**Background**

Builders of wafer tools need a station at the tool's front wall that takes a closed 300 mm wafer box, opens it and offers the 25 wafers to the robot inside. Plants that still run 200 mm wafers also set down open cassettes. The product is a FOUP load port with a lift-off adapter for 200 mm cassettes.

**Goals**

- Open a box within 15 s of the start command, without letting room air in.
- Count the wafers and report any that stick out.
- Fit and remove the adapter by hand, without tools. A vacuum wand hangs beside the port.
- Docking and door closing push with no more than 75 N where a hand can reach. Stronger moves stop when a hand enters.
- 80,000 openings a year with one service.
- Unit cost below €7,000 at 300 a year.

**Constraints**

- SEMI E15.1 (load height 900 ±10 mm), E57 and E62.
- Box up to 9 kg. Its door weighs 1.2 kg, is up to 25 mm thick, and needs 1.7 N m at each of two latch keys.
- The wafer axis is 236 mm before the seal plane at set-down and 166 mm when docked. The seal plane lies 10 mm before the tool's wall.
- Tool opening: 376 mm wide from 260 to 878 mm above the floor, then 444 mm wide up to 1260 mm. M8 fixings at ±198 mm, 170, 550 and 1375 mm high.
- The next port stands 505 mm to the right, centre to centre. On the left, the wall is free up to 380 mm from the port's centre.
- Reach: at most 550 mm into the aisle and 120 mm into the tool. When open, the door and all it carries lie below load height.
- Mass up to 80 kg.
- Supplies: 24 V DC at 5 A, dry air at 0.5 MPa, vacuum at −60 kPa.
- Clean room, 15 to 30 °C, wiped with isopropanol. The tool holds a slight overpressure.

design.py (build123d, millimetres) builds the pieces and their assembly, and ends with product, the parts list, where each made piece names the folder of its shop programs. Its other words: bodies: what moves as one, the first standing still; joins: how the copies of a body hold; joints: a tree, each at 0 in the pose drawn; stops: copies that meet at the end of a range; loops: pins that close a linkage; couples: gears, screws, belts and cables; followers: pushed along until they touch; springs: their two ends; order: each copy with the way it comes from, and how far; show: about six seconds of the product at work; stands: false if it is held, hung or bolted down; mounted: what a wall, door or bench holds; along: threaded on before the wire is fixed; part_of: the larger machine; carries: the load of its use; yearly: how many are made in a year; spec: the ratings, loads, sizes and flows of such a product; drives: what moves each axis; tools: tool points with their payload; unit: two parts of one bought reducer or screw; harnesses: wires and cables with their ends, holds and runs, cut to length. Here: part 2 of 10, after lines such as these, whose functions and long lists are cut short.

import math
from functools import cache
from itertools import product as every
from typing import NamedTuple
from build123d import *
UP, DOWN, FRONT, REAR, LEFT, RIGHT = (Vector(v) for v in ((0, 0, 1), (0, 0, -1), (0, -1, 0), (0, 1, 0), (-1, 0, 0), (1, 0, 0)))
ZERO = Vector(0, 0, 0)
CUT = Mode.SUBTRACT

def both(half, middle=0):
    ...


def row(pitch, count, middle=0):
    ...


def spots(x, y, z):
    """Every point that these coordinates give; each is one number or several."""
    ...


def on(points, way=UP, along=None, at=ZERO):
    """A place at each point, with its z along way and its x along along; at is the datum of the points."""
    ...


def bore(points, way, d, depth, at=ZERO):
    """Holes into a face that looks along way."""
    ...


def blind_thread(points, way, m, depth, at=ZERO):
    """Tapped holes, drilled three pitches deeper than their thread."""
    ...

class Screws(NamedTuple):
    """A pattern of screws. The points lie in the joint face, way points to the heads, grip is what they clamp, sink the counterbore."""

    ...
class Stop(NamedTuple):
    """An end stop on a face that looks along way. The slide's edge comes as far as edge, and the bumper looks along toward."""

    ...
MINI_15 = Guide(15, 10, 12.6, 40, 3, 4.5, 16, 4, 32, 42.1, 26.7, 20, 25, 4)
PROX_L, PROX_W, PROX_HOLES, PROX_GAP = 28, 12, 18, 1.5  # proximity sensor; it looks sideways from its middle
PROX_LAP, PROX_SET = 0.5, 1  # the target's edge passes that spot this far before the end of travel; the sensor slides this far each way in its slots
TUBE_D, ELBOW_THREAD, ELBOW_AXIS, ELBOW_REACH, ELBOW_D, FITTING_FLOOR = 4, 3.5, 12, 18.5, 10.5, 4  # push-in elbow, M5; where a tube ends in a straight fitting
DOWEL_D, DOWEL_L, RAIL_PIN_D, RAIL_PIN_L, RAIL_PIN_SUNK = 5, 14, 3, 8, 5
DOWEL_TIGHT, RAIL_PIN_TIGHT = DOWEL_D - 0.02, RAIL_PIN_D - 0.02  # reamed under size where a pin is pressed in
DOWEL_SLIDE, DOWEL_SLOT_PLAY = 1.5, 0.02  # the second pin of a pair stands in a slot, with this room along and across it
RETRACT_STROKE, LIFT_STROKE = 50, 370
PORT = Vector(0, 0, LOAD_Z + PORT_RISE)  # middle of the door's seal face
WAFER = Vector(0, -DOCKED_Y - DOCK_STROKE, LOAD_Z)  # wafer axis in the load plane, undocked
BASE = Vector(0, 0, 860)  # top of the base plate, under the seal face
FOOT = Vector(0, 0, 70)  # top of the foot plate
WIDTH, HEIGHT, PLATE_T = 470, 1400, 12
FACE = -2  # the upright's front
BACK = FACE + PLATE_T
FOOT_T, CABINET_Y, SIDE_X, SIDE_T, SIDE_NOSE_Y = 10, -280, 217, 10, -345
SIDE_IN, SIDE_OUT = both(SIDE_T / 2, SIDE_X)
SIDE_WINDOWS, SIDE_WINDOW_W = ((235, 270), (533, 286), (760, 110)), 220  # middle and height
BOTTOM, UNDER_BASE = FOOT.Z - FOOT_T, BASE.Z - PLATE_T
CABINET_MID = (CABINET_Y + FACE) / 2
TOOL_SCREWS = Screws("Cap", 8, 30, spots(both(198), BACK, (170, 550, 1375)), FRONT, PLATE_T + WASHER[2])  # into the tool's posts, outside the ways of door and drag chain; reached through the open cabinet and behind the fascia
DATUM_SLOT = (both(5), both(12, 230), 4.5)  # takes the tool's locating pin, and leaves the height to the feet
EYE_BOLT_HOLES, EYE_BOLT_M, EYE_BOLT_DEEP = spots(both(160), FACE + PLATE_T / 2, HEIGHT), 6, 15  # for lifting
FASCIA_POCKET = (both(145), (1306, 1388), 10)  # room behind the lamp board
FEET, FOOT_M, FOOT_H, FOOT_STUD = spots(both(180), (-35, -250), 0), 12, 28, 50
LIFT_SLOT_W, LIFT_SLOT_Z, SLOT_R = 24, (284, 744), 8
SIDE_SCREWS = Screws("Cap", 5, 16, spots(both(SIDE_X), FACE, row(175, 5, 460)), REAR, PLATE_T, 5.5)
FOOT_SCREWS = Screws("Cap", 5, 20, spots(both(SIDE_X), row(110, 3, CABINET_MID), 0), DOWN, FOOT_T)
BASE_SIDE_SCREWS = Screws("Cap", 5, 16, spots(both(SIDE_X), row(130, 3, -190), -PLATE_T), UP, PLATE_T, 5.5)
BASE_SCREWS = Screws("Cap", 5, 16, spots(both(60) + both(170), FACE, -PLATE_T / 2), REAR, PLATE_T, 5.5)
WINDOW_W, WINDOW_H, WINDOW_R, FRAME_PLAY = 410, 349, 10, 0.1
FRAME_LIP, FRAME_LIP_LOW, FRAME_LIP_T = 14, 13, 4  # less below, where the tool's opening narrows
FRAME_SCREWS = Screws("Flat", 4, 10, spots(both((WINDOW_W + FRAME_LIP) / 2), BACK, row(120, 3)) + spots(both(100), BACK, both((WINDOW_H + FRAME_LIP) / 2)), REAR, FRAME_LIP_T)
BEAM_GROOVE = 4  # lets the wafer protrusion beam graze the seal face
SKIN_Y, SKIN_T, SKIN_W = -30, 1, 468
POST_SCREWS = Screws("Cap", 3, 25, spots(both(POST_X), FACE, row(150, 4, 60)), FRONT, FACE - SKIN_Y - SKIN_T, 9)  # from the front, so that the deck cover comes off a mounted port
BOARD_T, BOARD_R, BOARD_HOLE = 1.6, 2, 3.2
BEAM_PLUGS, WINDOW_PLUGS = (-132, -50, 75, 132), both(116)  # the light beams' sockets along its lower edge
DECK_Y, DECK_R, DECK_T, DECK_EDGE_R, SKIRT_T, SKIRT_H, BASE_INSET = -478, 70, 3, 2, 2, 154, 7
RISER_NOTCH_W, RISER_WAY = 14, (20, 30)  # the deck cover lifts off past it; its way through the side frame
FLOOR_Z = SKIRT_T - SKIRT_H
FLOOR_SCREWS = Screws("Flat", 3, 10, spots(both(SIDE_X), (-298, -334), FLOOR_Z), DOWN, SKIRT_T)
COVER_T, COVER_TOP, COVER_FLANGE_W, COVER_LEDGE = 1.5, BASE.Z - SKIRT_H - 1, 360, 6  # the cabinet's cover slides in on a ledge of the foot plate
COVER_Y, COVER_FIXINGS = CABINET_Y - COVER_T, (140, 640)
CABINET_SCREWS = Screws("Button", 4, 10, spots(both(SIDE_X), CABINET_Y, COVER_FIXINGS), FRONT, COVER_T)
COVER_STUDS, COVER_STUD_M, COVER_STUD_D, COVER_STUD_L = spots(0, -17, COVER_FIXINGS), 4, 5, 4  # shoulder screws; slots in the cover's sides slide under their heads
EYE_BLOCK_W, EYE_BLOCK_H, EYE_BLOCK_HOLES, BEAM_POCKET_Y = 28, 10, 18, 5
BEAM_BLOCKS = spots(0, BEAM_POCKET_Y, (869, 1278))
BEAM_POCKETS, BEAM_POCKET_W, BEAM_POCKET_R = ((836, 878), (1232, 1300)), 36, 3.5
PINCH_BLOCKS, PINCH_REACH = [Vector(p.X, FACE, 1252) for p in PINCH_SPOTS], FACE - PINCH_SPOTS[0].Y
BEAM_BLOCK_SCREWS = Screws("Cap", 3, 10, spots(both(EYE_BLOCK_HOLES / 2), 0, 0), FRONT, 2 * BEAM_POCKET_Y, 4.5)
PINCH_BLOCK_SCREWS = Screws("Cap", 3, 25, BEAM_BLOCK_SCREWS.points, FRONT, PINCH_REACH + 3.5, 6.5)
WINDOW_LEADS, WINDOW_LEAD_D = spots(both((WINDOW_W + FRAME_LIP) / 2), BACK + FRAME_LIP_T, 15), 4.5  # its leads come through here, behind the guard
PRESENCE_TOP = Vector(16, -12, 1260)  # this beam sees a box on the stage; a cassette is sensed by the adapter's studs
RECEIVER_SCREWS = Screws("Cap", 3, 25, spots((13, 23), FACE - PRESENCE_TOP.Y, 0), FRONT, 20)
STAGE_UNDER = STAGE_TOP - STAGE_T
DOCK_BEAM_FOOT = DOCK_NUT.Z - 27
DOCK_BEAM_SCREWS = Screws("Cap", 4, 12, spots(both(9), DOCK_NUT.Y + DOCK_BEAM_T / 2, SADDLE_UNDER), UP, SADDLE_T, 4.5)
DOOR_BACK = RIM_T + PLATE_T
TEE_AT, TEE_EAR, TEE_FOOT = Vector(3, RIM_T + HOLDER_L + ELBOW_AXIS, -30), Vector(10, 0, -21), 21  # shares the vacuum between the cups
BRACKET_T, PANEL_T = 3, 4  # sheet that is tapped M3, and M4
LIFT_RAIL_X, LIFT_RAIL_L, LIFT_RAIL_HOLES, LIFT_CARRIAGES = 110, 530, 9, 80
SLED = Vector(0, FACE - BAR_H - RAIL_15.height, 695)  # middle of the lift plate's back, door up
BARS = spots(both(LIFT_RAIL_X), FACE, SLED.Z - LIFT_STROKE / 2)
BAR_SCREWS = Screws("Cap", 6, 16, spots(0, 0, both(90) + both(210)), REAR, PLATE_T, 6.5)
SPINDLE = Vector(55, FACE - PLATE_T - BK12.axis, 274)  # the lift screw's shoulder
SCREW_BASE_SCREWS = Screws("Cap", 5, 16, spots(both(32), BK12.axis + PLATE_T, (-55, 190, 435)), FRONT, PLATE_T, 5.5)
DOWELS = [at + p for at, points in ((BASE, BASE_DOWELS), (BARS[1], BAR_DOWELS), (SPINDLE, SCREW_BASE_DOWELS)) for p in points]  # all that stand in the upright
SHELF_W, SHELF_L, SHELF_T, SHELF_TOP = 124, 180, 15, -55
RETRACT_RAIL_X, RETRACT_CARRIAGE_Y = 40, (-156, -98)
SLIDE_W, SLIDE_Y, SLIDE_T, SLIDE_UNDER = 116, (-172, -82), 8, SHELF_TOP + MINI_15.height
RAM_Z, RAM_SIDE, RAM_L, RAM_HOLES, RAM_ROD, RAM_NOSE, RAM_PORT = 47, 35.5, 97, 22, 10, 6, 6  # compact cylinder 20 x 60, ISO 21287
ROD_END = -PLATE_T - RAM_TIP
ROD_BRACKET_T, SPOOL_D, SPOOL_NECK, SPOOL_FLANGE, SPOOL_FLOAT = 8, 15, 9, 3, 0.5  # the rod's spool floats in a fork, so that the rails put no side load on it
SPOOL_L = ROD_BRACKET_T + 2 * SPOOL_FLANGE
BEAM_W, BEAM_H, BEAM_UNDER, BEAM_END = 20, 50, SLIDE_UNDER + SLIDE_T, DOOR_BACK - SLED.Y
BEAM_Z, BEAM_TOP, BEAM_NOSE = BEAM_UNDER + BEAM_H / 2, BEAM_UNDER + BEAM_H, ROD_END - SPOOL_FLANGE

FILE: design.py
RETRACT_STOPS = [Stop(edge, UP, way) for y, way in ((SLIDE_Y[0], REAR), (SLIDE_Y[1] + RETRACT_STROKE, FRONT)) for edge in spots(both(RETRACT_RAIL_X), y, SHELF_TOP)]  # the front two set the door flush
SLIDE_SCREWS = Screws("Cap", 3, 8, MINI_15.holes(spots(both(RETRACT_RAIL_X), RETRACT_CARRIAGE_Y, SLIDE_UNDER), REAR, RIGHT), UP, SLIDE_T, 3.5)
BEAM_SCREWS = Screws("Cap", 6, 20, spots(0, row(27, 3, -118), BEAM_UNDER), DOWN, SLIDE_T)
RAM_SCREWS = Screws("Cap", 5, 16, spots(both(RAM_HOLES / 2), -PLATE_T, both(RAM_HOLES / 2, RAM_Z)), REAR, PLATE_T, 5)
ROD_BRACKET_SCREWS = Screws("Cap", 5, 16, spots(0, BEAM_NOSE, (BEAM_Z, BEAM_Z + 16)), FRONT, ROD_BRACKET_T)
ROD_SCREW = Screws("Cap", 6, 25, spots(0, ROD_END, RAM_Z), FRONT, SPOOL_L)
LIFT_SENSORS = spots(-(BEAM_W + PROX_W) / 2 - PROX_GAP, FACE, both((LIFT_STROKE + BEAM_H) / 2 - PROX_LAP, SLED.Z + BEAM_Z - LIFT_STROKE / 2))  # they see the beam's lower and upper edge
LIFT_SENSOR_SCREWS = Screws("Cap", 3, 16, [p + UP * s for p in LIFT_SENSORS for s in both(PROX_HOLES / 2)], FRONT, PROX_W, 3)

# Door arm, from the middle of the beam's end
ARM = SLED + Vector(0, BEAM_END, BEAM_Z)
ARM_T, ARM_FOOT_W, ARM_HEAD_W, ARM_Z, ARM_FLARE = 20, 56, 92, (-28, 311), (150, 220)
ARM_DUCT_W, ARM_DUCT_DEEP, ARM_DUCT_Z, STRIP_W = 16, 8, 36, 36
ARM_FOOT_SCREWS = Screws("Cap", 8, 25, spots(0, 0, both(8.5)), REAR, ARM_T, 8.5)
ARM_HEAD_X, ARM_HEAD_Z = both(35), 276
ARM_HEAD_SCREWS = Screws("Cap", 6, 25, spots(ARM_HEAD_X, 0, both(20, ARM_HEAD_Z)), REAR, ARM_T, 6)
ARM_FOOT_DOWELS, ARM_HEAD_DOWELS = spots(0, 0, both(19)), spots(ARM_HEAD_X, 0, ARM_HEAD_Z)  # pressed into the arm; beam and door slip onto them
STRIP_SCREWS = Screws("Button", 3, 6, spots(both(13), ARM_T, (103, 251)), REAR, SKIN_T)

# Cables, by kind and diameter
SENSOR_LEAD, EMITTER_LEAD, RECEIVER_LEAD = ("3x0.14 sensor cable", 3.5), ("2x0.14 sensor cable", 2.6), ("3x0.14 sensor cable", 2.6)
REED_LEAD, TWIN_LEAD, QUAD_LEAD, ENCODER_LEAD = EMITTER_LEAD, ("2x0.14 cable", 3.5), ("4x0.14 cable", 3.8), ("4x0.14 screened cable", 4.4)
LIFT_LEAD, BRAKE_LEAD, DOCK_MOTOR_LEAD = ("4x0.5 cable", 5.6), ("2x0.5 cable", 4.8), ("4x0.25 cable", 4.8)
STOP_CABLE, BUTTON_CABLE = ("5x0.25 cable", 5.2), ("4xAWG24 cable", 4)
HOST_CABLE, DECK_CABLE, VALVE_CABLE, FASCIA_CABLE = ("5x0.14 screened cable", 4.8), ("8x0.14 cable", 4.9), ("13x0.14 cable", 6), ("11x0.14 screened cable", 6.1)
DOOR_CABLE, RETRACT_CABLE, STAGE_CABLE, CLAMP_CABLE = ("9x0.14 robot cable", 5.2), ("3x0.14 chain cable", 4), ("10x0.14 screened chain cable", 6), ("5x0.14 chain cable", 4.2)
HOSE_D = 6
TUBE, HOSE = ("PU hose 4x2.5", TUBE_D), ("PU hose 6x4", HOSE_D)

# Drag chains of 15 inside and R50, from the floor
CHAIN_R, CHAIN_H, CHAIN_INSIDE, CHAIN_CHEEK, CHAIN_PIN_D = 50, 18, 15, 5.5, 6
CHAIN_LINK, CHAIN_BEND, CHAIN_FOOT = 25, 30, 9.5  # pitch; what a joint allows; the pins' height over an end's foot
CLAMP_W, CLAMP_R, CLAMP_WEB, CLAMP_BITE = 10, 2.5, 1.6, 0.15  # a split clamp: along its lines, the corners of its seat, between the lines, and what each half squeezes them by


class SplitClamp(NamedTuple):
    """Two like halves that grip lines side by side. lanes are the middles of the grooves, holes those of the screws."""

    name: str
    length: float
    height: float
    lanes: tuple
    grooves: tuple
    holes: tuple
    screw_l: float


class Clamp(NamedTuple):
    """A split clamp on a face that looks along way, with its lanes along side."""

    halves: SplitClamp
    at: Vector
    way: Vector
    side: Vector

    @property
    def screws(self):
        return Screws("Cap", 3, self.halves.screw_l, [self.at + self.side * s for s in self.halves.holes], self.way, 2 * self.halves.height)


class Chain(NamedTuple):
    """The drag chain of a joint, from the frame to a body. start is the fixed end's pin; out points from the moving run to the fixed one,
    back from the bend to both ends. straight is the fixed run as drawn, count the links with both ends; width is its inside, lines are what lies side by side in it."""

    joint: str
    body: str
    start: Vector
    out: Vector
    back: Vector
    straight: float
    count: int
    width: float
    lines: tuple

    @property
    def holes(self):
        return both(self.width / 2 - 4.5)

    def clamp(self, name):
        grooves = tuple(round(d) for _, d in self.lines)
        lanes = tuple((sum(grooves[:n]) - sum(grooves[n + 1:])) / 2 + web for n, web in enumerate(row(CLAMP_WEB, len(grooves))))
        return SplitClamp(name, self.width + 12, CHAIN_FOOT, lanes, grooves, both(self.width / 2 + 2.5), 25)

    @property
    def side(self):
        return self.out.cross(self.back)

    @property
    def names(self):
        return [f"{self.joint} chain link {n}" for n in range(1, self.count - 1)]

    def pins(self, travel=0):
        """The pins from the fixed end on, with the joint at travel; the bend rolls half as far."""
        y, z, pins = CHAIN_R, self.straight - travel / 2, []
        middle = self.start - self.out * y - self.back * z
        for _ in range(self.count + 1):
            pins.append(middle + self.out * y + self.back * z)
            if y == -CHAIN_R or z >= CHAIN_LINK:
                z -= math.copysign(CHAIN_LINK, y)
            else:
                reach = math.hypot(y, z)
                angle = math.atan2(z, y) - math.acos((reach**2 + CHAIN_R**2 - CHAIN_LINK**2) / (2 * reach * CHAIN_R))
                y, z = (CHAIN_R * math.cos(angle), CHAIN_R * math.sin(angle)) if angle > -math.pi else (-CHAIN_R, z + math.sqrt(CHAIN_LINK**2 - (y + CHAIN_R) ** 2))
        return pins

    def places(self):
        pins = self.pins()
        return [on([pin], ahead - pin, self.side)[0] for pin, ahead in zip(pins, pins[1:])]

    def bends(self, travel=0):
        pins = self.pins(travel)
        return {name: round((pin - back).get_angle(ahead - pin), 4) for name, back, pin, ahead in zip(self.names, pins, pins[1:], pins[2:])}

    def rolled(self, travel):
        """The joint at this travel, and the links' hinges with it; the first link follows by itself."""
        roll = travel
        for _ in range(3):  # the links are chords of the bend, so the end runs a little unevenly
            roll += travel - (self.pins(roll)[-1] - self.pins()[-1]).dot(self.back)
        drawn, bends = self.bends(), self.bends(roll)
        return {self.joint: travel} | {name: round(bends[name] - drawn[name], 4) for name in self.names[1:]}


# The lift's chain hangs down the upright, with both retract tubes, the reed switches' cable, the vacuum and the door cable
CHAIN_X, CHAIN_TOP = -160, 425
LIFT_CHAIN = Chain("lift", "lift", Vector(CHAIN_X, FACE - CHAIN_FOOT, CHAIN_TOP), REAR, UP, 59, 17, 30, (TUBE, TUBE, RETRACT_CABLE, TUBE, DOOR_CABLE))
CHAIN_BRACKET = Vector(0, FACE - 2 * (CHAIN_R + CHAIN_FOOT), SLED.Z + SHELF_TOP - SHELF_T)
CHAIN_SCREWS = Screws("Button", 4, 8, spots(both(LIFT_CHAIN.holes[1], CHAIN_X), FACE, CHAIN_TOP - CHAIN_LINK / 2), FRONT, CHAIN_FOOT - CHAIN_INSIDE / 2)
CHAIN_END_SCREWS = CHAIN_SCREWS._replace(length=6, points=spots(both(LIFT_CHAIN.holes[1], CHAIN_X), CHAIN_BRACKET.Y, round(LIFT_CHAIN.pins()[-1].Z - CHAIN_LINK / 2, 1)), way=REAR)
CHAIN_BRACKET_SCREWS = Screws("Button", 4, 10, spots((-53, -27), -21, 0), DOWN, PANEL_T)
LINE_CLAMP = LIFT_CHAIN.clamp("Line clamp")
LIFT_CLAMPS = [Clamp(LINE_CLAMP, Vector(CHAIN_X, FACE, 455), FRONT, RIGHT), Clamp(LINE_CLAMP, Vector(CHAIN_X, CHAIN_BRACKET.Y, 594), REAR, RIGHT)]

# From that chain the door's cable and tube lean away from the controls, and swing in a bow, which gives the retract stroke, to a clamp on the beam's side and one on its top
TWIN_CLAMP, BOW_LEAN = SplitClamp("Twin clamp", BEAM_W, 5, both(5.9), LINE_CLAMP.grooves[:2:-1], (0,), 16), 25
BOW_CLAMP = Clamp(TWIN_CLAMP, CHAIN_BRACKET + Vector(-137, 0, 14), REAR, LEFT.rotate(Axis.Y, BOW_LEAN))
BEAM_CLAMPS = [Clamp(TWIN_CLAMP, SLED + Vector(-BEAM_W / 2, -80, BEAM_TOP - 5), LEFT, UP), Clamp(TWIN_CLAMP, SLED + Vector(0, 10, BEAM_TOP), UP, RIGHT)]
ARM_CLAMP = SplitClamp("Arm clamp", 24, ARM_DUCT_DEEP / 2, both(3.6), TWIN_CLAMP.grooves, (), 0)  # in a seat across the arm's duct; the strip closes it
ARM_CLAMPS = [Clamp(ARM_CLAMP, ARM + p, REAR, RIGHT) for p in spots(0, ARM_T - ARM_DUCT_DEEP, (116, 264))]
CHAIN_TAB, CHAIN_TAB_ROOT = ((-123, 16), (-143, 26), (-143, 72)), -15  # the chain bracket runs on past its bend, for that clamp and for the cylinder's tubes

# The dock's chain lies on its side on a shelf at the right side frame, with the clamp's four tubes, the stage cable and the clamp cable
DOCK_CHAIN = Chain("dock", "stage", Vector(SIDE_IN - CHAIN_FOOT, -290, 756), RIGHT, REAR, 60, 10, 38, (*[TUBE] * 4, STAGE_CABLE, CLAMP_CABLE))
DOCK_CHAIN_SEATS = [DOCK_CHAIN.start + RIGHT * CHAIN_FOOT, Vector([round(c, 1) for c in DOCK_CHAIN.pins()[-1]]) + LEFT * CHAIN_FOOT]  # under its first and last pin
DOCK_CHAIN_SCREWS = [screws._replace(points=spots(at.X, at.Y - CHAIN_LINK / 2, both(DOCK_CHAIN.holes[1], at.Z)), way=way) for screws, at, way in zip((CHAIN_SCREWS, CHAIN_END_SCREWS), DOCK_CHAIN_SEATS, (LEFT, RIGHT))]
STAGE_LINE_CLAMP = DOCK_CHAIN.clamp("Stage line clamp")
DOCK_CLAMPS = [Clamp(STAGE_LINE_CLAMP, at + REAR * 16, way, UP) for at, way in zip(DOCK_CHAIN_SEATS, (LEFT, RIGHT))]
GLIDE_AT, GLIDE_W, GLIDE_Y, GLIDE_LEG = Vector(SIDE_IN, 0, DOCK_CHAIN.start.Z - DOCK_CHAIN.width / 2 - CHAIN_CHEEK - 1), 116, (-415, -282), 20
GLIDE_SCREWS = Screws("Button", 4, 10, spots(0, (-324, -290), -12), LEFT, COVER_T)

# Bracket under the dock beam for that chain's moving end, from WAFER
TRAY_UNDER, TRAY_FLANGE_Y, TRAY_DROP = DOCK_BEAM_FOOT - PANEL_T, (-102, -52), 68
TRAY_PLAN = ((-76, 0), (-76, -28), (-16, -56), (30, -56), (70, TRAY_FLANGE_Y[0]), (70, 14), (0, 14))
CONDUIT_AT, CONDUIT_D, CONDUIT_L, CONDUIT_BORE, CONDUIT_SPIGOT = Vector(12.5, 0, DOCK_BEAM_FOOT), 10, 70, 6, 8  # a tube that leads the stage cable past the screw and through the base plate's slot
TRAY_SCREWS = Screws("Cap", 4, 12, [Vector(p.X, p.Y, DOCK_BEAM_FOOT) for p in DOCK_BEAM_SCREWS.points], DOWN, PANEL_T)

# Controls and air, from the floor
PANEL_W, PANEL_H, PANEL_Z = 268, 330, 535
PANEL_APRON, PANEL_CREST = 110, 20  # the control panel runs on below for the ducts, and above for the ties
CONTROL, VALVES = Vector(-SIDE_IN, CABINET_MID, PANEL_Z), Vector(SIDE_IN, CABINET_MID, PANEL_Z)
CONTROL_SCREWS = Screws("Button", 4, 10, spots(0, both(112), both(150)), RIGHT, PANEL_T)
VALVE_PANEL_SCREWS = CONTROL_SCREWS._replace(way=LEFT)
BOARD, BOARD_STANDOFF = (140, 170), 10
BOARD_HOLES = spots(both(65), both(80), 0) + spots(14, (-80, -30), 0)
BOARD_AT = Vector(PANEL_T + BOARD_STANDOFF, -40, 35)
BOARD_STANDOFFS = [BOARD_AT + (-BOARD_STANDOFF, p.X, p.Y) for p in BOARD_HOLES]
BOARD_SCREWS = Screws("Button", 3, 6, [p + RIGHT * BOARD_STANDOFF for p in BOARD_STANDOFFS], RIGHT, BOARD_T)
SUPPLY_POLES = row(5.08, 3)  # logic, drives and 0 V, on the lower edge
SAFETY_POLES = row(5.08, 4, 32)  # beside them: the stop relay's status, the lift's permit, and both outputs of the light curtain
DIN_AT, DIN_L, DIN_W, DIN_H = Vector(PANEL_T, -32.5, -155), 145, 35, 7.5  # EN 60715
STAR_WASHER = (4.3, 8, 0.5)  # its teeth cut through plating and anodising: on the rail, and on both sides of the service plate
DIN_SCREWS = Screws("Button", 4, 5, [DIN_AT + REAR * s for s in both(DIN_L / 2 - 8)], RIGHT, 1 + STAR_WASHER[2])
BREAKER, RELAY, LIMITER, TERMINAL = (17.8, 85, 68, 45, 44), (17.5, 90, 63, 45, 48), (6.2, 90, 76, 60, 50), (5.2, 47.7, 42, 33.4, 31.5)  # width, height, depth, nose, shoulder
DISTRIBUTOR = (5.2, 90, 58, 60, 56)  # its eight entries are one potential
BREAKER_Y, PLUS_Y, RELAY_Y, CURTAIN_RELAY_Y, LIMITER_Y, MINUS_Y = -55.5, -43.5, -31.5, -13.5, 2.5, 10
TERMINAL_Y = row(5.5, 4, 24)  # reset, both channels of the stop loop, earth
RELAY_CHANNELS = both(4)
END_STOP, END_STOP_Y = (6, 46, 28, 20, 18), (-67.5, 38)
COVER_SWITCH_AT, COVER_SWITCH, MAGNET_D, MAGNET_L = Vector(PANEL_T, -114, -200), (18, 30, 36), 13, 8  # opens the stop loop when the cabinet's cover comes off
COVER_SWITCH_SCREWS = Screws("Cap", 4, 25, spots(0, 9, both(11)), RIGHT, COVER_SWITCH[0])
MAGNET_SCREW = Screws("Button", 4, 6, spots((CONTROL + COVER_SWITCH_AT).X + COVER_SWITCH[0] / 2, COVER_Y + COVER_T, (CONTROL + COVER_SWITCH_AT).Z), FRONT, COVER_T)
TIERS = row(10, 4, 33)  # wire entries, above the rail
DUCTS, DUCT_L, DUCT_W, DUCT_H, DUCT_T = spots(PANEL_T, -44, both(77.5, DIN_AT.Z)), 110, 25, 60, 1.5  # slotted ducts under and over the rail; they end before the chain bracket's way
DUCT_SLOTS, DUCT_SLOT_W, DUCT_SILL, DUCT_BEAD = row(10, 10), 5, 10, 0.5
DUCT_SCREWS = Screws("Button", 4, 6, [at + REAR * s for at in DUCTS for s in both(45)], RIGHT, DUCT_T)
MANIFOLD_AT, MANIFOLD_T, MANIFOLD_L, MANIFOLD_H = Vector(-PANEL_T, -55, 110), 21, 95, 56
VALVE_PITCH, VALVE_W, VALVE_T, VALVE_BOLTS, THROTTLE_T, COIL_L, WAY_D = 26, 20, 20, both(23.5), 10, 28, 3
VALVE_SPOTS = spots(-MANIFOLD_T, row(VALVE_PITCH, 3), 0)  # clamp turn, clamp lift, retract
SANDWICH_T = 15  # pilot check valves under the throttles of both clamp moves, and a regulator for the door's shutting stroke
VALVE_SEATS = [at + LEFT * (SANDWICH_T + t) for at, t in zip(VALVE_SPOTS, (THROTTLE_T, THROTTLE_T, 0))]  # the door is throttled at its cylinder
GALLERY_X, GALLERY_Z, OUTLET_X = -15, row(16, 3), -7.5  # exhaust, supply, exhaust; the outlets pass under them
GALLERY_M, GALLERY_PITCH, GALLERY_THREAD = 7, 1, 6
GALLERY_D = GALLERY_M - GALLERY_PITCH
GALLERY_ENDS = [spots(GALLERY_X, y, GALLERY_Z) for y in both(MANIFOLD_L / 2)]
GALLERY_WAYS, CYLINDER_WAYS = spots(0, 0, GALLERY_Z), [Vector(0, s * VALVE_PITCH / 4, s * GALLERY_Z[0] / 2) for s in (-1, 1)]  # the five ports of a valve
MANIFOLD_OUTLETS = [Vector(OUTLET_X, at.Y + way.Y, MANIFOLD_H / 2) for at in VALVE_SPOTS for way in CYLINDER_WAYS]
MANIFOLD_INLET, GAUGE_PORT = GALLERY_ENDS[1][1], Vector(OUTLET_X, VALVE_SPOTS[-1].Y, -MANIFOLD_H / 2)
PLAIN_OUTLETS, REGULATED_OUTLETS = (0, 1, 5), (2, 3, 4)  # regulated: both strokes of the clamp's lift, and the door's opening
OUTLET_REGULATOR_D, OUTLET_REGULATOR_L = 11, 30
AIR_SWITCH_D, AIR_SWITCH_L = 12, 32
UNIT_PORT, UNIT_SIDE, REGULATOR_SIDE = 20, 30, 40
VACUUM_VENT = Vector(0, UNIT_SIDE / 2, UNIT_PORT)  # on the vacuum valve: lets air back into the cups
DUMP_VENT = Vector(0, -UNIT_SIDE / 2, UNIT_PORT)
UNIT_SPOTS = [Vector(-PANEL_T, y, z) for y, z in ((-35, -55), (78, 27), (105, -107), (105, -43))]  # regulator, dump valve, vacuum valve and vacuum switch
REGULATOR_AT = UNIT_SPOTS[0]
MANIFOLD_SCREWS = Screws("Cap", 4, 25, spots(0, both(41), VALVE_BOLTS), LEFT, MANIFOLD_T)
VALVE_SCREWS = Screws("Cap", 3, 50, spots(0, 0, VALVE_BOLTS), LEFT, SANDWICH_T + THROTTLE_T + VALVE_T)
DOOR_VALVE_SCREWS = VALVE_SCREWS._replace(length=40, grip=SANDWICH_T + VALVE_T)
UNIT_SCREWS = Screws("Cap", 4, 8, spots(0, 0, both(26)), LEFT, 3)  # dump valve, vacuum valve and vacuum switch, each upright on its bracket
REGULATOR_SCREWS = UNIT_SCREWS._replace(points=[REGULATOR_AT + REAR * p.Z for p in UNIT_SCREWS.points])
SERVICE, SERVICE_PLATE, SERVICE_WINDOW = Vector(-100, BACK, 110), (208, 56, 5), (180, 34)
SOCKET_X, SOCKET_M, SOCKET_PITCH, SOCKET_THREAD = (-58, -29, 0), 16, 1.5, 10
INLET_X, INLET_M, INLET_PITCH, INLET_THREAD, HOSE_SEAT = (30, 58), 14, 1, 22, 12
SERVICE_SCREWS = Screws("Button", 4, 10, spots(both(97), 0, both(20)), REAR, SERVICE_PLATE[2])
LUG_T, LUG_REACH, LUG_BARREL, LUG_BORE = 0.8, 8, 12, 3
EARTH_STUD = Screws("Cap", 4, 16, spots(-81, 0, 0), FRONT, LUG_T + STAR_WASHER[2])
FAN_AT, FAN_SIDE, FAN_T, FAN_HOLES, FAN_HUB = Vector(-60, -200, 0), 60, 25, 50, 28
FAN_GUARD_T, FAN_GUARD_BAR, FAN_GUARD_RINGS = 1, 1.5, row(7, 4, 18.5)
FAN_SCREWS = Screws("Cap", 4, 35, [FAN_AT + p for p in spots(both(FAN_HOLES / 2), both(FAN_HOLES / 2), 0)], UP, FAN_T + FAN_GUARD_T)

# Nets, and the sockets of the boards from J1 on, each with its nets from pin 1
GND, LOGIC, SENSORS, DRIVES, COIL_SUPPLY = "GND", "+5V", "+24V", "+24V_DRIVES", "+24V_VALVES"
PERMIT = "PERMIT"  # 24 V through the contacts of the stop relay and the curtain relay
BEAMS, CURTAIN_LINES = ("PINCH_LEFT", "PROTRUSION", "PRESENCE", "PINCH_RIGHT"), ("CURTAIN_A", "CURTAIN_B")
LAMP_LINES, BUTTON_LAMPS = ("LAMP_DATA", "LAMP_CLOCK", "LAMP_LATCH"), ("GLOW_LEFT", "GLOW_RIGHT")
PADS = ("PAD_LEFT", "PAD_RIGHT", "PAD_FRONT_LEFT", "PAD_FRONT_RIGHT", "STUD_LEFT", "STUD_RIGHT")
DECK_INPUTS, DOOR_INPUTS = ("BUTTON_LEFT", "BUTTON_RIGHT", "UNDOCKED", "DOCKED"), ("LATCHED", "UNLATCHED", "MAPPER")
ENCODER, DOCK_ENCODER, REEDS = ("ENCODER_A", "ENCODER_B"), ("DOCK_ENCODER_A", "DOCK_ENCODER_B"), ("REED_1", "REED_2", "REED_3", "REED_4")
AIR_OUT, AIR_BACK = ("CLAMP_UP", "CLAMP_ACROSS", "RETRACT"), ("CLAMP_DOWN", "CLAMP_ALONG", "ADVANCE")  # the two coils of each valve
WINDINGS = {axis: tuple(f"{axis}_{end}" for end in ("A2", "A1", "B1", "B2")) for axis in ("LIFT", "DOCK", "LATCH")}
PLUGS = {"PH": (2.4, 2.4), "XH": (3, 2.8), "VH": (4.7, 5.5), "screw": (5, 5)}  # by series: the wires' height over the board, and where they begin before its edge
EDGES = {"-X": LEFT, "+X": RIGHT, "-Y": FRONT, "+Y": REAR}


class Header(NamedTuple):
    """A socket with its mouth on an edge of a board, so far along from the middle."""

    edge: str
    along: float
    nets: tuple
    series: str = "PH"


CONTROLLER_SOCKETS = {
    "supply": Header("-Y", SUPPLY_POLES[1], ("LOGIC_IN", "DRIVES_IN", GND), "screw"),
    "safety": Header("-Y", sum(SAFETY_POLES) / len(SAFETY_POLES), ("STOP_CLEAR", "PERMIT_IN", *CURTAIN_LINES), "screw"),
    "fan": Header("+X", -68, (SENSORS, "FAN")),
    "lift": Header("+X", -49, (*WINDINGS["LIFT"], PERMIT, "BRAKE"), "VH"),
    "host": Header("+X", -27, (GND, "HOST_RX", "HOST_TX", "READY", "ROBOT_CLEAR")),
    "encoder": Header("+X", -14, (LOGIC, *ENCODER, GND)),
    "dock encoder": Header("+Y", -48, (LOGIC, *DOCK_ENCODER, GND)),
    "lift down": Header("+X", -3.5, (SENSORS, "LIFT_DOWN", GND)),
    "lift up": Header("+X", 6, (SENSORS, "LIFT_UP", GND)),
    "retract": Header("+X", 16, (SENSORS, "DOOR_SHUT", "DOOR_BACK")),
    "clamp": Header("+Y", -18, (SENSORS, "CLAMPED", "UNCLAMPED", "CLAMP_RAISED", "CLAMP_TURNED")),
    "door": Header("+X", 33, (*WINDINGS["LATCH"], GND, SENSORS, *DOOR_INPUTS)),
    "valves": Header("+X", 59, ("AIR_GOOD", "VACUUM_MADE", "AIR_ON", *AIR_BACK, GND, SENSORS, "VACUUM", *AIR_OUT, COIL_SUPPLY)),
    "dock": Header("+Y", -33, WINDINGS["DOCK"], "XH"),
    "stage": Header("+Y", 1, (SENSORS, GND, "READER_RX", "READER_TX", *PADS)),
    "deck": Header("+Y", 24, (SENSORS, GND, *BUTTON_LAMPS, *DECK_INPUTS)),
    "fascia": Header("+Y", 47, (*BEAMS, *LAMP_LINES, GND, SENSORS, *CURTAIN_LINES)),
}
LAMP_SOCKETS = {
    "cable": Header("-X", 0, CONTROLLER_SOCKETS["fascia"].nets),
    **{name: Header("+Y", x, (SENSORS, net, GND)) for name, x, net in zip(("left pinch", "protrusion", "presence", "right pinch"), BEAM_PLUGS, BEAMS)},
    "curtain receiver": Header("+Y", WINDOW_PLUGS[0], (SENSORS, *CURTAIN_LINES, GND)),
    "curtain emitter": Header("+Y", WINDOW_PLUGS[1], (SENSORS, GND)),
}


class JunctionBoard(NamedTuple):
    """A small board that gathers a module's leads, so that the module comes off at one plug."""

    name: str
    size: tuple
    holes: list
    sockets: dict


DECK_BOARD = JunctionBoard("Deck board", (60, 36), spots(both(10), 0, 0), {
    "cable": Header("-Y", 19, CONTROLLER_SOCKETS["deck"].nets),
    "presence": Header("-Y", 3, (SENSORS, GND)),
    **{f"{side} button": Header("-Y", x, (SENSORS, net, SENSORS, lamp)) for side, x, net, lamp in zip(("left", "right"), (-8.5, -22), DECK_INPUTS, BUTTON_LAMPS)},
    **{name: Header("+Y", x, (SENSORS, GND)) for name, x in (("left pinch", 22), ("protrusion", 11), ("right pinch", 1))},
    **{net.lower(): Header("+Y", x, (SENSORS, net, GND)) for net, x in zip(DECK_INPUTS[2:], (-10, -22))}})
STAGE_BOARD = JunctionBoard("Stage board", (48, 52), [Vector(-6, 8, 0), Vector(16, -16, 0)], {
    "cable": Header("+Y", -10, CONTROLLER_SOCKETS["stage"].nets),
    "reader": Header("-Y", -6, CONTROLLER_SOCKETS["stage"].nets[:4]),
    **{net: Header(edge, along, (SENSORS, net)) for net, (edge, along) in zip(PADS, (("+Y", 17), ("-X", 2), ("-X", -16), ("-X", -7), ("+Y", 8), ("-X", 11)))}})
REED_BOARD = JunctionBoard("Reed board", (44, 26), spots((-8, 16), -6, 0), {
    "cable": Header("-X", -4, (SENSORS, *REEDS)),
    **{net: Header("+Y", x, (SENSORS, net)) for net, x in zip(REEDS, row(9, 4, 2))}})
DOOR_BOARD = JunctionBoard("Door board", (72, 24), spots(both(24), 6, 0), {
    "cable": Header("-Y", 23, CONTROLLER_SOCKETS["door"].nets),
    **{net.lower(): Header("-Y", x, (SENSORS, net, GND)) for net, x in zip(DOOR_INPUTS, row(-11, 3, -5))},
    "motor": Header("-Y", -28, WINDINGS["LATCH"])})
VALVE_BOARD = JunctionBoard("Valve board", (44, 60), spots(0, both(13), 0), {  # what a stop cuts off fits no socket that stays live
    "cable": Header("+Y", -2, CONTROLLER_SOCKETS["valves"].nets),
    "air switch": Header("+X", 9, (SENSORS, "AIR_GOOD"), "XH"),
    **{name: Header("+X", y, (COIL_SUPPLY, *coils)) for name, y, *coils in zip(("clamp lift", "clamp turn", "retract"), (-11.5, -22, -1), AIR_OUT, AIR_BACK)},
    "vacuum valve": Header("-Y", 7, (SENSORS, "VACUUM"), "XH"),
    "vacuum switch": Header("-Y", -4.5, (SENSORS, "VACUUM_MADE", GND), "XH"),
    "dump valve": Header("-Y", -15, (COIL_SUPPLY, "AIR_ON"))})
SPACER = (3.2, 6, 4)


class Junction(NamedTuple):
    """A junction board on spacers, at a point of a face that looks along way, with its x along along."""

    board: JunctionBoard
    at: Vector
    way: Vector
    along: Vector

    @property
    def place(self):
        return on([self.at + self.way * SPACER[2]], self.way, self.along)[0]

    @property
    def screws(self):
        return Screws("Button", 3, 10, [self.at + self.along * p.X + self.way.cross(self.along) * p.Y for p in self.board.holes], self.way, SPACER[2] + BOARD_T)


# Ways of the cables and tubes, from the floor
PANEL_X = SIDE_IN - PANEL_T

JUNCTIONS = {  # by the piece that carries them
    "Base plate": Junction(DECK_BOARD, Vector(-152, -115, UNDER_BASE), DOWN, LEFT),
    "Stage": Junction(STAGE_BOARD, WAFER + Vector(-89, -86, STAGE_UNDER), DOWN, LEFT),
    "Stage bracket": Junction(REED_BOARD, WAFER + Vector(-46, -14, TRAY_UNDER), DOWN, LEFT),
    "Lift plate": Junction(REED_BOARD, SLED + Vector(-100, -PLATE_T, 0), FRONT, RIGHT),
    "Door body": Junction(DOOR_BOARD, PORT + Vector(-86, DOOR_BACK, -82), REAR, RIGHT),
    "Valve panel": Junction(VALVE_BOARD, Vector(PANEL_X, -108, 560), LEFT, FRONT),
}
MOUNT, MOUNT_BASE, MOUNT_TUNNEL = (14.5, 9.5, 6), 3, (5, 1.5)  # a tie mount: across and along its bundle, high; the tie passes over its screw
P_CLIP_D, P_CLIP_T, P_CLIP_W, P_CLIP_REACH = TUBE_D, 1.2, 7, 7
P_CLIP_AXIS = P_CLIP_T + P_CLIP_D / 2
SUPPLY_RUN, STOP_RUN, MOTOR_RUN, SIGNAL_RUN, HOSE_RUN = -110, -94, -78, -52, -118  # y on control panel and foot plate: supply, motor and signals go apart
FRONT_POST, REAR_POST, TOP_RUN, TUBE_RUN, CROSS_RUN = -264, -16, 712, 803, 825  # y on the side frames; z over the controller, and across the upright
SENSOR_RUN, RISER_RUN, BROW_RUN = -36, 215.5, 1258  # on the upright: x to the lift's sensors and behind the guard's jambs, z behind its brow
DECK_RUN, FRONT_RUN, BACK_RUN, DOCK_RUN = -152, -353, -34, -338  # on the base plate's ribs
STAGE_RUN, DOOR_RUN, CUP_RUN = -78, -97, -160  # from WAFER, before the saddle; from PORT, on both sides of the left key
TIE_MOUNT, P_CLIP = "Tie mount", "P-clip"


class Holders(NamedTuple):
    """Tie mounts or P-clips at points of a face that looks along way; the lines pass them along run."""

    points: list
    way: Vector
    run: Vector
    name: str = TIE_MOUNT

    @property
    def side(self):
        return self.run.cross(self.way).normalized()

    @property
    def screws(self):
        if self.name == TIE_MOUNT:
            return Screws("Flat", 3, 6, self.points, self.way, MOUNT_BASE)
        return Screws("Button", 3, 6, [p + self.side * P_CLIP_REACH for p in self.points], self.way, 2 * P_CLIP_T)


def under_stage(x, y, drop=0):
    return WAFER + Vector(x, y, STAGE_UNDER - drop)


def in_door(x, z, rise=0):
    return PORT + Vector(x, DOOR_BACK + rise, z)


HOLDERS = {  # by the piece that carries them, and the lines that they hold
    "Control panel": {
        **{name: Holders(spots(-PANEL_X, y, 270), RIGHT, UP) for name, y in (("supply", SUPPLY_RUN), ("stop", STOP_RUN))},
        "motor": Holders(spots(-PANEL_X, MOTOR_RUN, (470, 380, 270)), RIGHT, UP),
        "signals": Holders(spots(-PANEL_X, SIGNAL_RUN, (490, 380, 270)), RIGHT, UP),
        "cover": Holders(spots(-PANEL_X, FRONT_POST, 415), RIGHT, UP),
        "riser": Holders(spots(-PANEL_X, SIGNAL_RUN, TOP_RUN), RIGHT, UP),
        **{name: Holders(spots(-PANEL_X, CABINET_MID + BOARD_AT.Y + socket.along, TOP_RUN), RIGHT, UP) for name, socket in CONTROLLER_SOCKETS.items() if socket.edge == "+Y"},
        **{name: Holders(spots(-PANEL_X, MOTOR_RUN, PANEL_Z + BOARD_AT.Z + CONTROLLER_SOCKETS[name].along), RIGHT, REAR) for name in ("retract", "door", "valves")}},
    "Valve panel": {
        "air": Holders(spots(PANEL_X, FRONT_POST, 415), LEFT, UP),
        "cable": Holders(spots(PANEL_X, -106, (692, 622)), LEFT, UP),
        "vacuum": Holders(spots(PANEL_X, REAR_POST, (622, 692)), LEFT, UP),
        "coil": Holders(spots(PANEL_X, -114, 465), LEFT, UP)},
    "Side frame": {
        **{name: Holders(spots(-SIDE_IN, -60, z), RIGHT, REAR) for name, z in (("supply", 78), ("stop", 93))},
        "dock": Holders(spots(-SIDE_IN, -275, 756), RIGHT, REAR),
        "left": Holders(spots(-SIDE_IN, -110, CROSS_RUN), RIGHT, REAR),
        "fascia": Holders(spots(-SIDE_IN, REAR_POST, 790), RIGHT, UP),
        "right": Holders(spots(SIDE_IN, (-110, -170), CROSS_RUN), LEFT, REAR),
        "tubes": Holders(spots(SIDE_IN, REAR_POST, 770), LEFT, UP),
        "air": Holders(spots(SIDE_IN, FRONT_POST, (145, 280)), LEFT, UP),
        "vacuum": Holders(spots(SIDE_IN, REAR_POST, 280), LEFT, UP)},
    "Foot plate": {
        "motor": Holders(spots((-150, -30), MOTOR_RUN, FOOT.Z), UP, RIGHT),
        "signals": Holders(spots((-150, -70), SIGNAL_RUN, FOOT.Z), UP, RIGHT),
        "fan": Holders(spots(-110, -140, FOOT.Z), UP, REAR),
        "hoses": Holders(spots((0, 135), HOSE_RUN, FOOT.Z), UP, RIGHT),
        "air": Holders(spots(200, -195, FOOT.Z), UP, REAR)},
    "Upright": {
        "cables": Holders(spots(row(120, 3), FACE, CROSS_RUN), FRONT, RIGHT),
        "tubes": Holders(spots(row(-120, 3), FACE, TUBE_RUN), FRONT, RIGHT),
        "chain": Holders(spots(CHAIN_X - 4, FACE, (730, 595)), FRONT, UP),
        "sensors": Holders(spots(SENSOR_RUN, FACE, (160, 235, 375, 515, 655)), FRONT, UP),
        "left jamb": Holders(spots(-RISER_RUN, FACE, (900, 1020, 1140, 1205)), FRONT, UP),
        "right jamb": Holders(spots(RISER_RUN, FACE, (1140, 1205)), FRONT, UP),
        "brow": Holders(spots(both(154), FACE, BROW_RUN), FRONT, RIGHT)},
    "Base plate": {
        "left": Holders(spots(DECK_RUN, (-290, -190), UNDER_BASE), DOWN, REAR),
        "front": Holders(spots((135, 45, -45), FRONT_RUN, UNDER_BASE), DOWN, RIGHT),
        "dock": Holders(spots(-95, DOCK_RUN, UNDER_BASE), DOWN, RIGHT),
        "back": Holders(spots((150, 25, -45, -110), BACK_RUN, UNDER_BASE), DOWN, RIGHT),
        "sensors": Holders(spots(47, (-225, -80), UNDER_BASE), DOWN, REAR)},
    "Lift plate": {"reeds": Holders([SLED + Vector(-107, -PLATE_T, LIFT_CARRIAGES / 2 + 3)], FRONT, UP)},
    "Chain bracket": {name: Holders([CHAIN_BRACKET + Vector(x, 0, 62)], REAR, UP.rotate(Axis.Y, lean)) for name, x, lean in (("rear", -172, 0), ("front", -153, BOW_LEAN))},
    "Stage bracket": {name: Holders([WAFER + Vector(x, y, TRAY_UNDER)], DOWN, RIGHT) for name, x, y in (("stage", 45, 0), ("clamp", 15, -18))},
    "Stage": {
        "sides": Holders([under_stage(-101, -10), under_stage(75, -10)], DOWN, REAR),
        "across": Holders([under_stage(x, STAGE_RUN) for x in both(-35)], DOWN, RIGHT),
        "front": Holders([under_stage(-15, -95)], DOWN, RIGHT),
        "reader": Holders([under_stage(-67, -138)], DOWN, RIGHT)},
    "Door body": {
        "cable": Holders([in_door(-36, -40)], REAR, RIGHT),
        "sensors": Holders([in_door(22, -17), in_door(-60, -30)], REAR, RIGHT),
        "motor": Holders([in_door(-5, 100)], REAR, RIGHT),
        "mapper": Holders([in_door(-39, 108)], REAR, UP),
        "key": Holders([in_door(DOOR_RUN, z) for z in (45, -22)], REAR, UP),
        "tee": Holders([in_door(-135, TEE_AT.Z)], REAR, LEFT, P_CLIP),
        "cup": Holders([in_door(CUP_RUN, 40)], REAR, DOWN, P_CLIP)},
}
BEHIND_GUARD = ("left jamb", "right jamb", "brow")  # these go on after the deck cover

# Wall strip and vacuum wand, from the floor
WALL_FACE, WALL_RETURN, WALL_T, WALL_GAP = BACK - 30, 29.5, 1.2, 2  # the strip stands before the tool's wall, and clear of the deck's side
WALL_X, WALL_SPACER = (-343, -WIDTH / 2 - WALL_GAP), (4.3, 8, WALL_GAP)
WALL_SCREWS = Screws("Button", 4, 10, spots(-WIDTH / 2, FACE + PLATE_T / 2, row(420, 4, 730)), LEFT, WALL_GAP + WALL_T)  # into the upright's edge
WAND, WAND_D, WAND_BODY_D, WAND_Z, WAND_TURN = Vector(-296, -45, 1137), 12.5, 15, (-107, 38), -45  # the axis, at the holder's top
KNOB_D, KNOB_WAY, PADDLE, PADDLE_TOP, NECK_W, NECK_Z = 17, FRONT.rotate(Axis.Z, 20), (33, 40, 3), 134, 14, 53
CRADLE_W, CRADLE_NOSE, CRADLE_H, CRADLE_FOOT, CRADLE_SLOT = 32, 14, 28, (14, 54), 7
CRADLE_BORE, CRADLE_LEAD_IN = WAND_D + 0.5, 2.5
CRADLE_SCREWS = Screws("Button", 4, 10, spots(0, WALL_FACE - WAND.Y, (-12, -42)), REAR, WALL_T)
WALL_ELBOW, WALL_ELBOW_M, WALL_ELBOW_REACH, WALL_ELBOW_DROP, COUPLER_L = Vector(-289, WALL_FACE, 947), 12, 32, 48, 14
BARB_AT = WALL_ELBOW + Vector(0, -WALL_ELBOW_REACH, -WALL_ELBOW_DROP)


def level(z):
    return Plane.XY.offset(z)


def wall(y):
    """The upright plane at y, with x and z as they are; it looks to the front."""
    return Plane.XZ.offset(-y)


def flank(x):
    """The upright plane at x, with y and z as its axes; it looks to the right."""
    return Plane.YZ.offset(x)


def span(u, v, r=0, mode=Mode.ADD):
    """A rectangle between two pairs of coordinates, in the sketch being drawn."""
    with Locations((sum(u) / 2, sum(v) / 2)):
        if r:
            RectangleRounded(abs(u[1] - u[0]), abs(v[1] - v[0]), r, mode=mode)
        else:
            Rectangle(abs(u[1] - u[0]), abs(v[1] - v[0]), mode=mode)


def block(x, y, z, mode=Mode.ADD):
    with Locations((sum(x) / 2, sum(y) / 2, sum(z) / 2)):
        Box(abs(x[1] - x[0]), abs(y[1] - y[0]), abs(z[1] - z[0]), mode=mode)


def outline(*corners, mode=Mode.ADD):
    """A polygon through these corners, whichever way round they run, in the sketch being drawn."""
    area = sum(a[0] * b[1] - a[1] * b[0] for a, b in zip(corners, corners[1:] + corners[:1]))
    Polygon(*(corners if area > 0 else corners[::-1]), align=None, mode=mode)


def mirrored(*corners):
    """The corners of an outline's right half, followed by those of its left half."""
    return (*corners, *[(-u, v) for u, v in corners[::-1]])


def folded(plane, corners, t, r=None):
    """The section of a bent sheet. The corners run anticlockwise round its outside; r is the inside radius."""
    r = r or t
    points = [Vector(c) for c in corners]
    normals = [UP.cross(b - a).normalized() for a, b in zip(points, points[1:])]
    inside = [p + (a + b) * (t / (1 + a.dot(b))) for p, a, b in zip(points, normals[:1] + normals, normals + normals[-1:])]
    with BuildSketch(plane) as section:
        outline(*[(p.X, p.Y) for p in points + inside[::-1]])
        for bends, radius in ((inside[1:-1], r), (points[1:-1], r + t)):
            fillet([v for v in section.vertices() if any((Vector(v) - p).length < 1e-4 for p in bends)], radius)
    return section.sketch


def deck_outline(z, inset):
    """The deck's plan, inset from its outside."""
    with BuildSketch(level(z)) as plan:
        span(both(WIDTH / 2 - inset), (DECK_Y + inset, FACE))
        fillet(plan.vertices().group_by(Axis.Y)[0], DECK_R - inset)
    return plan.sketch


def tap_holders(host, datum=ZERO, through=0):
    """Tapped holes for the tie mounts, clips and junction board of a piece that is built round datum."""
    for holders in HOLDERS[host].values():
        holders.screws.tap(-datum, through)
    if host in JUNCTIONS:
        JUNCTIONS[host].screws.tap(-datum, through)


def neck(d, z0, z1, r=0):
    """Turns a round piece down to d between two heights, with corners of radius r."""
    with BuildSketch(Plane.XZ) as gap:
        span((d / 2, 2 * d), (z0, z1), r)
    revolve(gap.sketch, axis=Axis.Z, mode=CUT)


def flat(points):
    """Points of an upright face, as its sketch takes them."""
    return [(p.X, p.Z) for p in points]


def hole_and_slot(pins, way, d, depth, at=ZERO):
    """Seats for two dowels in a face that looks along way: a hole, and a slot that points at it."""
    bore(pins[:1], way, d, depth, at)
    with BuildSketch(Plane(at + pins[1], x_dir=pins[1] - pins[0], z_dir=way)) as slot:
        SlotCenterToCenter(DOWEL_SLIDE, d + DOWEL_SLOT_PLAY)
    extrude(slot.sketch, amount=-depth, mode=CUT)


# Frame


def make_upright():
    with BuildPart() as upright:
        with BuildSketch(wall(BACK)):
            span(both(WIDTH / 2), (BOTTOM, HEIGHT))
            span(both(WINDOW_W / 2), both(WINDOW_H / 2, PORT.Z), WINDOW_R, CUT)
            span(both(LIFT_SLOT_W / 2), LIFT_SLOT_Z, SLOT_R, CUT)
            span(*DATUM_SLOT, CUT)
            span(both(SERVICE_WINDOW[0] / 2, SERVICE.X), both(SERVICE_WINDOW[1] / 2, SERVICE.Z), SLOT_R, CUT)
        extrude(amount=PLATE_T)
        with BuildSketch(wall(BEAM_POCKET_Y)):  # pockets for the protrusion beam's heads, and behind the fascia
            for heights in BEAM_POCKETS:
                span(both(BEAM_POCKET_W / 2), heights, BEAM_POCKET_R)
            span(*FASCIA_POCKET)
        extrude(amount=PLATE_T, mode=CUT)
        block(both(BEAM_GROOVE / 2), (FACE, BEAM_GROOVE / 2), (BEAM_POCKETS[0][1], PORT.Z), CUT)
        TOOL_SCREWS.clear()
        bore(WINDOW_LEADS, REAR, WINDOW_LEAD_D, FRAME_LIP_T + PLATE_T, PORT)
        blind_thread(EYE_BOLT_HOLES, UP, EYE_BOLT_M, EYE_BOLT_DEEP)
        bore(DOWELS, FRONT, DOWEL_TIGHT, DOWEL_L / 2 + 0.5)
        tap_holders("Upright")
        LIFT_CLAMPS[0].screws.tap()
        for screws, at in ((SIDE_SCREWS, ZERO), (BASE_SCREWS, BASE), *[(BAR_SCREWS, bar) for bar in BARS]):
            screws.clear(at)
        for screws, at in ((FRAME_SCREWS, PORT), (POST_SCREWS, PORT), (LIFT_SENSOR_SCREWS, ZERO), (WALL_SCREWS, ZERO), (CHAIN_SCREWS, ZERO), (SERVICE_SCREWS, SERVICE), (RECEIVER_SCREWS, PRESENCE_TOP)):
            screws.tap(at)
        SCREW_BASE_SCREWS.tap(SPINDLE, through=PLATE_T)
        for at in PINCH_BLOCKS:
            PINCH_BLOCK_SCREWS.tap(at)
        for at in BEAM_BLOCKS:
            BEAM_BLOCK_SCREWS.tap(at, through=PLATE_T)
    return upright.part


def make_side_frame():
    at, floor = LEFT * SIDE_X, BASE.Z + FLOOR_Z
    with BuildPart() as side:
        with BuildSketch(flank(0)):
            outline((FACE, FOOT.Z), (FACE, UNDER_BASE), (SIDE_NOSE_Y, UNDER_BASE), (SIDE_NOSE_Y, floor), (CABINET_Y, floor), (CABINET_Y, FOOT.Z))
            with Locations((CABINET_Y, floor)):  # relief: cover and deck floor meet in this corner
                Circle(5, mode=CUT)
            span(both(RISER_WAY[0], FACE), both(RISER_WAY[1], UNDER_BASE), 8, CUT)
            for z, height in SIDE_WINDOWS:
                span(both(SIDE_WINDOW_W / 2, CABINET_MID), both(height / 2, z), 20, CUT)
        extrude(amount=SIDE_T / 2, both=True)
        for screws, datum in ((SIDE_SCREWS, ZERO), (FOOT_SCREWS, FOOT), (BASE_SIDE_SCREWS, BASE), (FLOOR_SCREWS, BASE), (CABINET_SCREWS, ZERO)):
            screws.tap(datum + at)
        bore(COVER_STUDS, RIGHT, COVER_STUD_M, SIDE_T, RIGHT * SIDE_T / 2)
        VALVE_PANEL_SCREWS.tap(VALVES + at, through=SIDE_T)
        for screws in (DOCK_CHAIN_SCREWS[0], DOCK_CLAMPS[0].screws):
            screws.tap(at, through=SIDE_T)
        GLIDE_SCREWS.tap(GLIDE_AT + at, through=SIDE_T)
        for holders in HOLDERS["Side frame"].values():  # one frame serves both sides
            holders.screws.tap(holders.way * SIDE_X, SIDE_T)
    return side.part


def make_foot_plate():
    with BuildPart() as plate:
        with BuildSketch():
            span(both(SIDE_OUT + COVER_LEDGE), (CABINET_Y - COVER_LEDGE, FACE))
            with Locations(FAN_AT), GridLocations(9, 1, 5, 1):  # the fan's grille
                SlotOverall(44, 6, rotation=90, mode=CUT)
        extrude(amount=-FOOT_T)
        bore(FEET, UP, FOOT_M, FOOT_T)
        FOOT_SCREWS.clear()
        FAN_SCREWS.tap(through=FOOT_T)
        tap_holders("Foot plate", FOOT)
    return plate.part
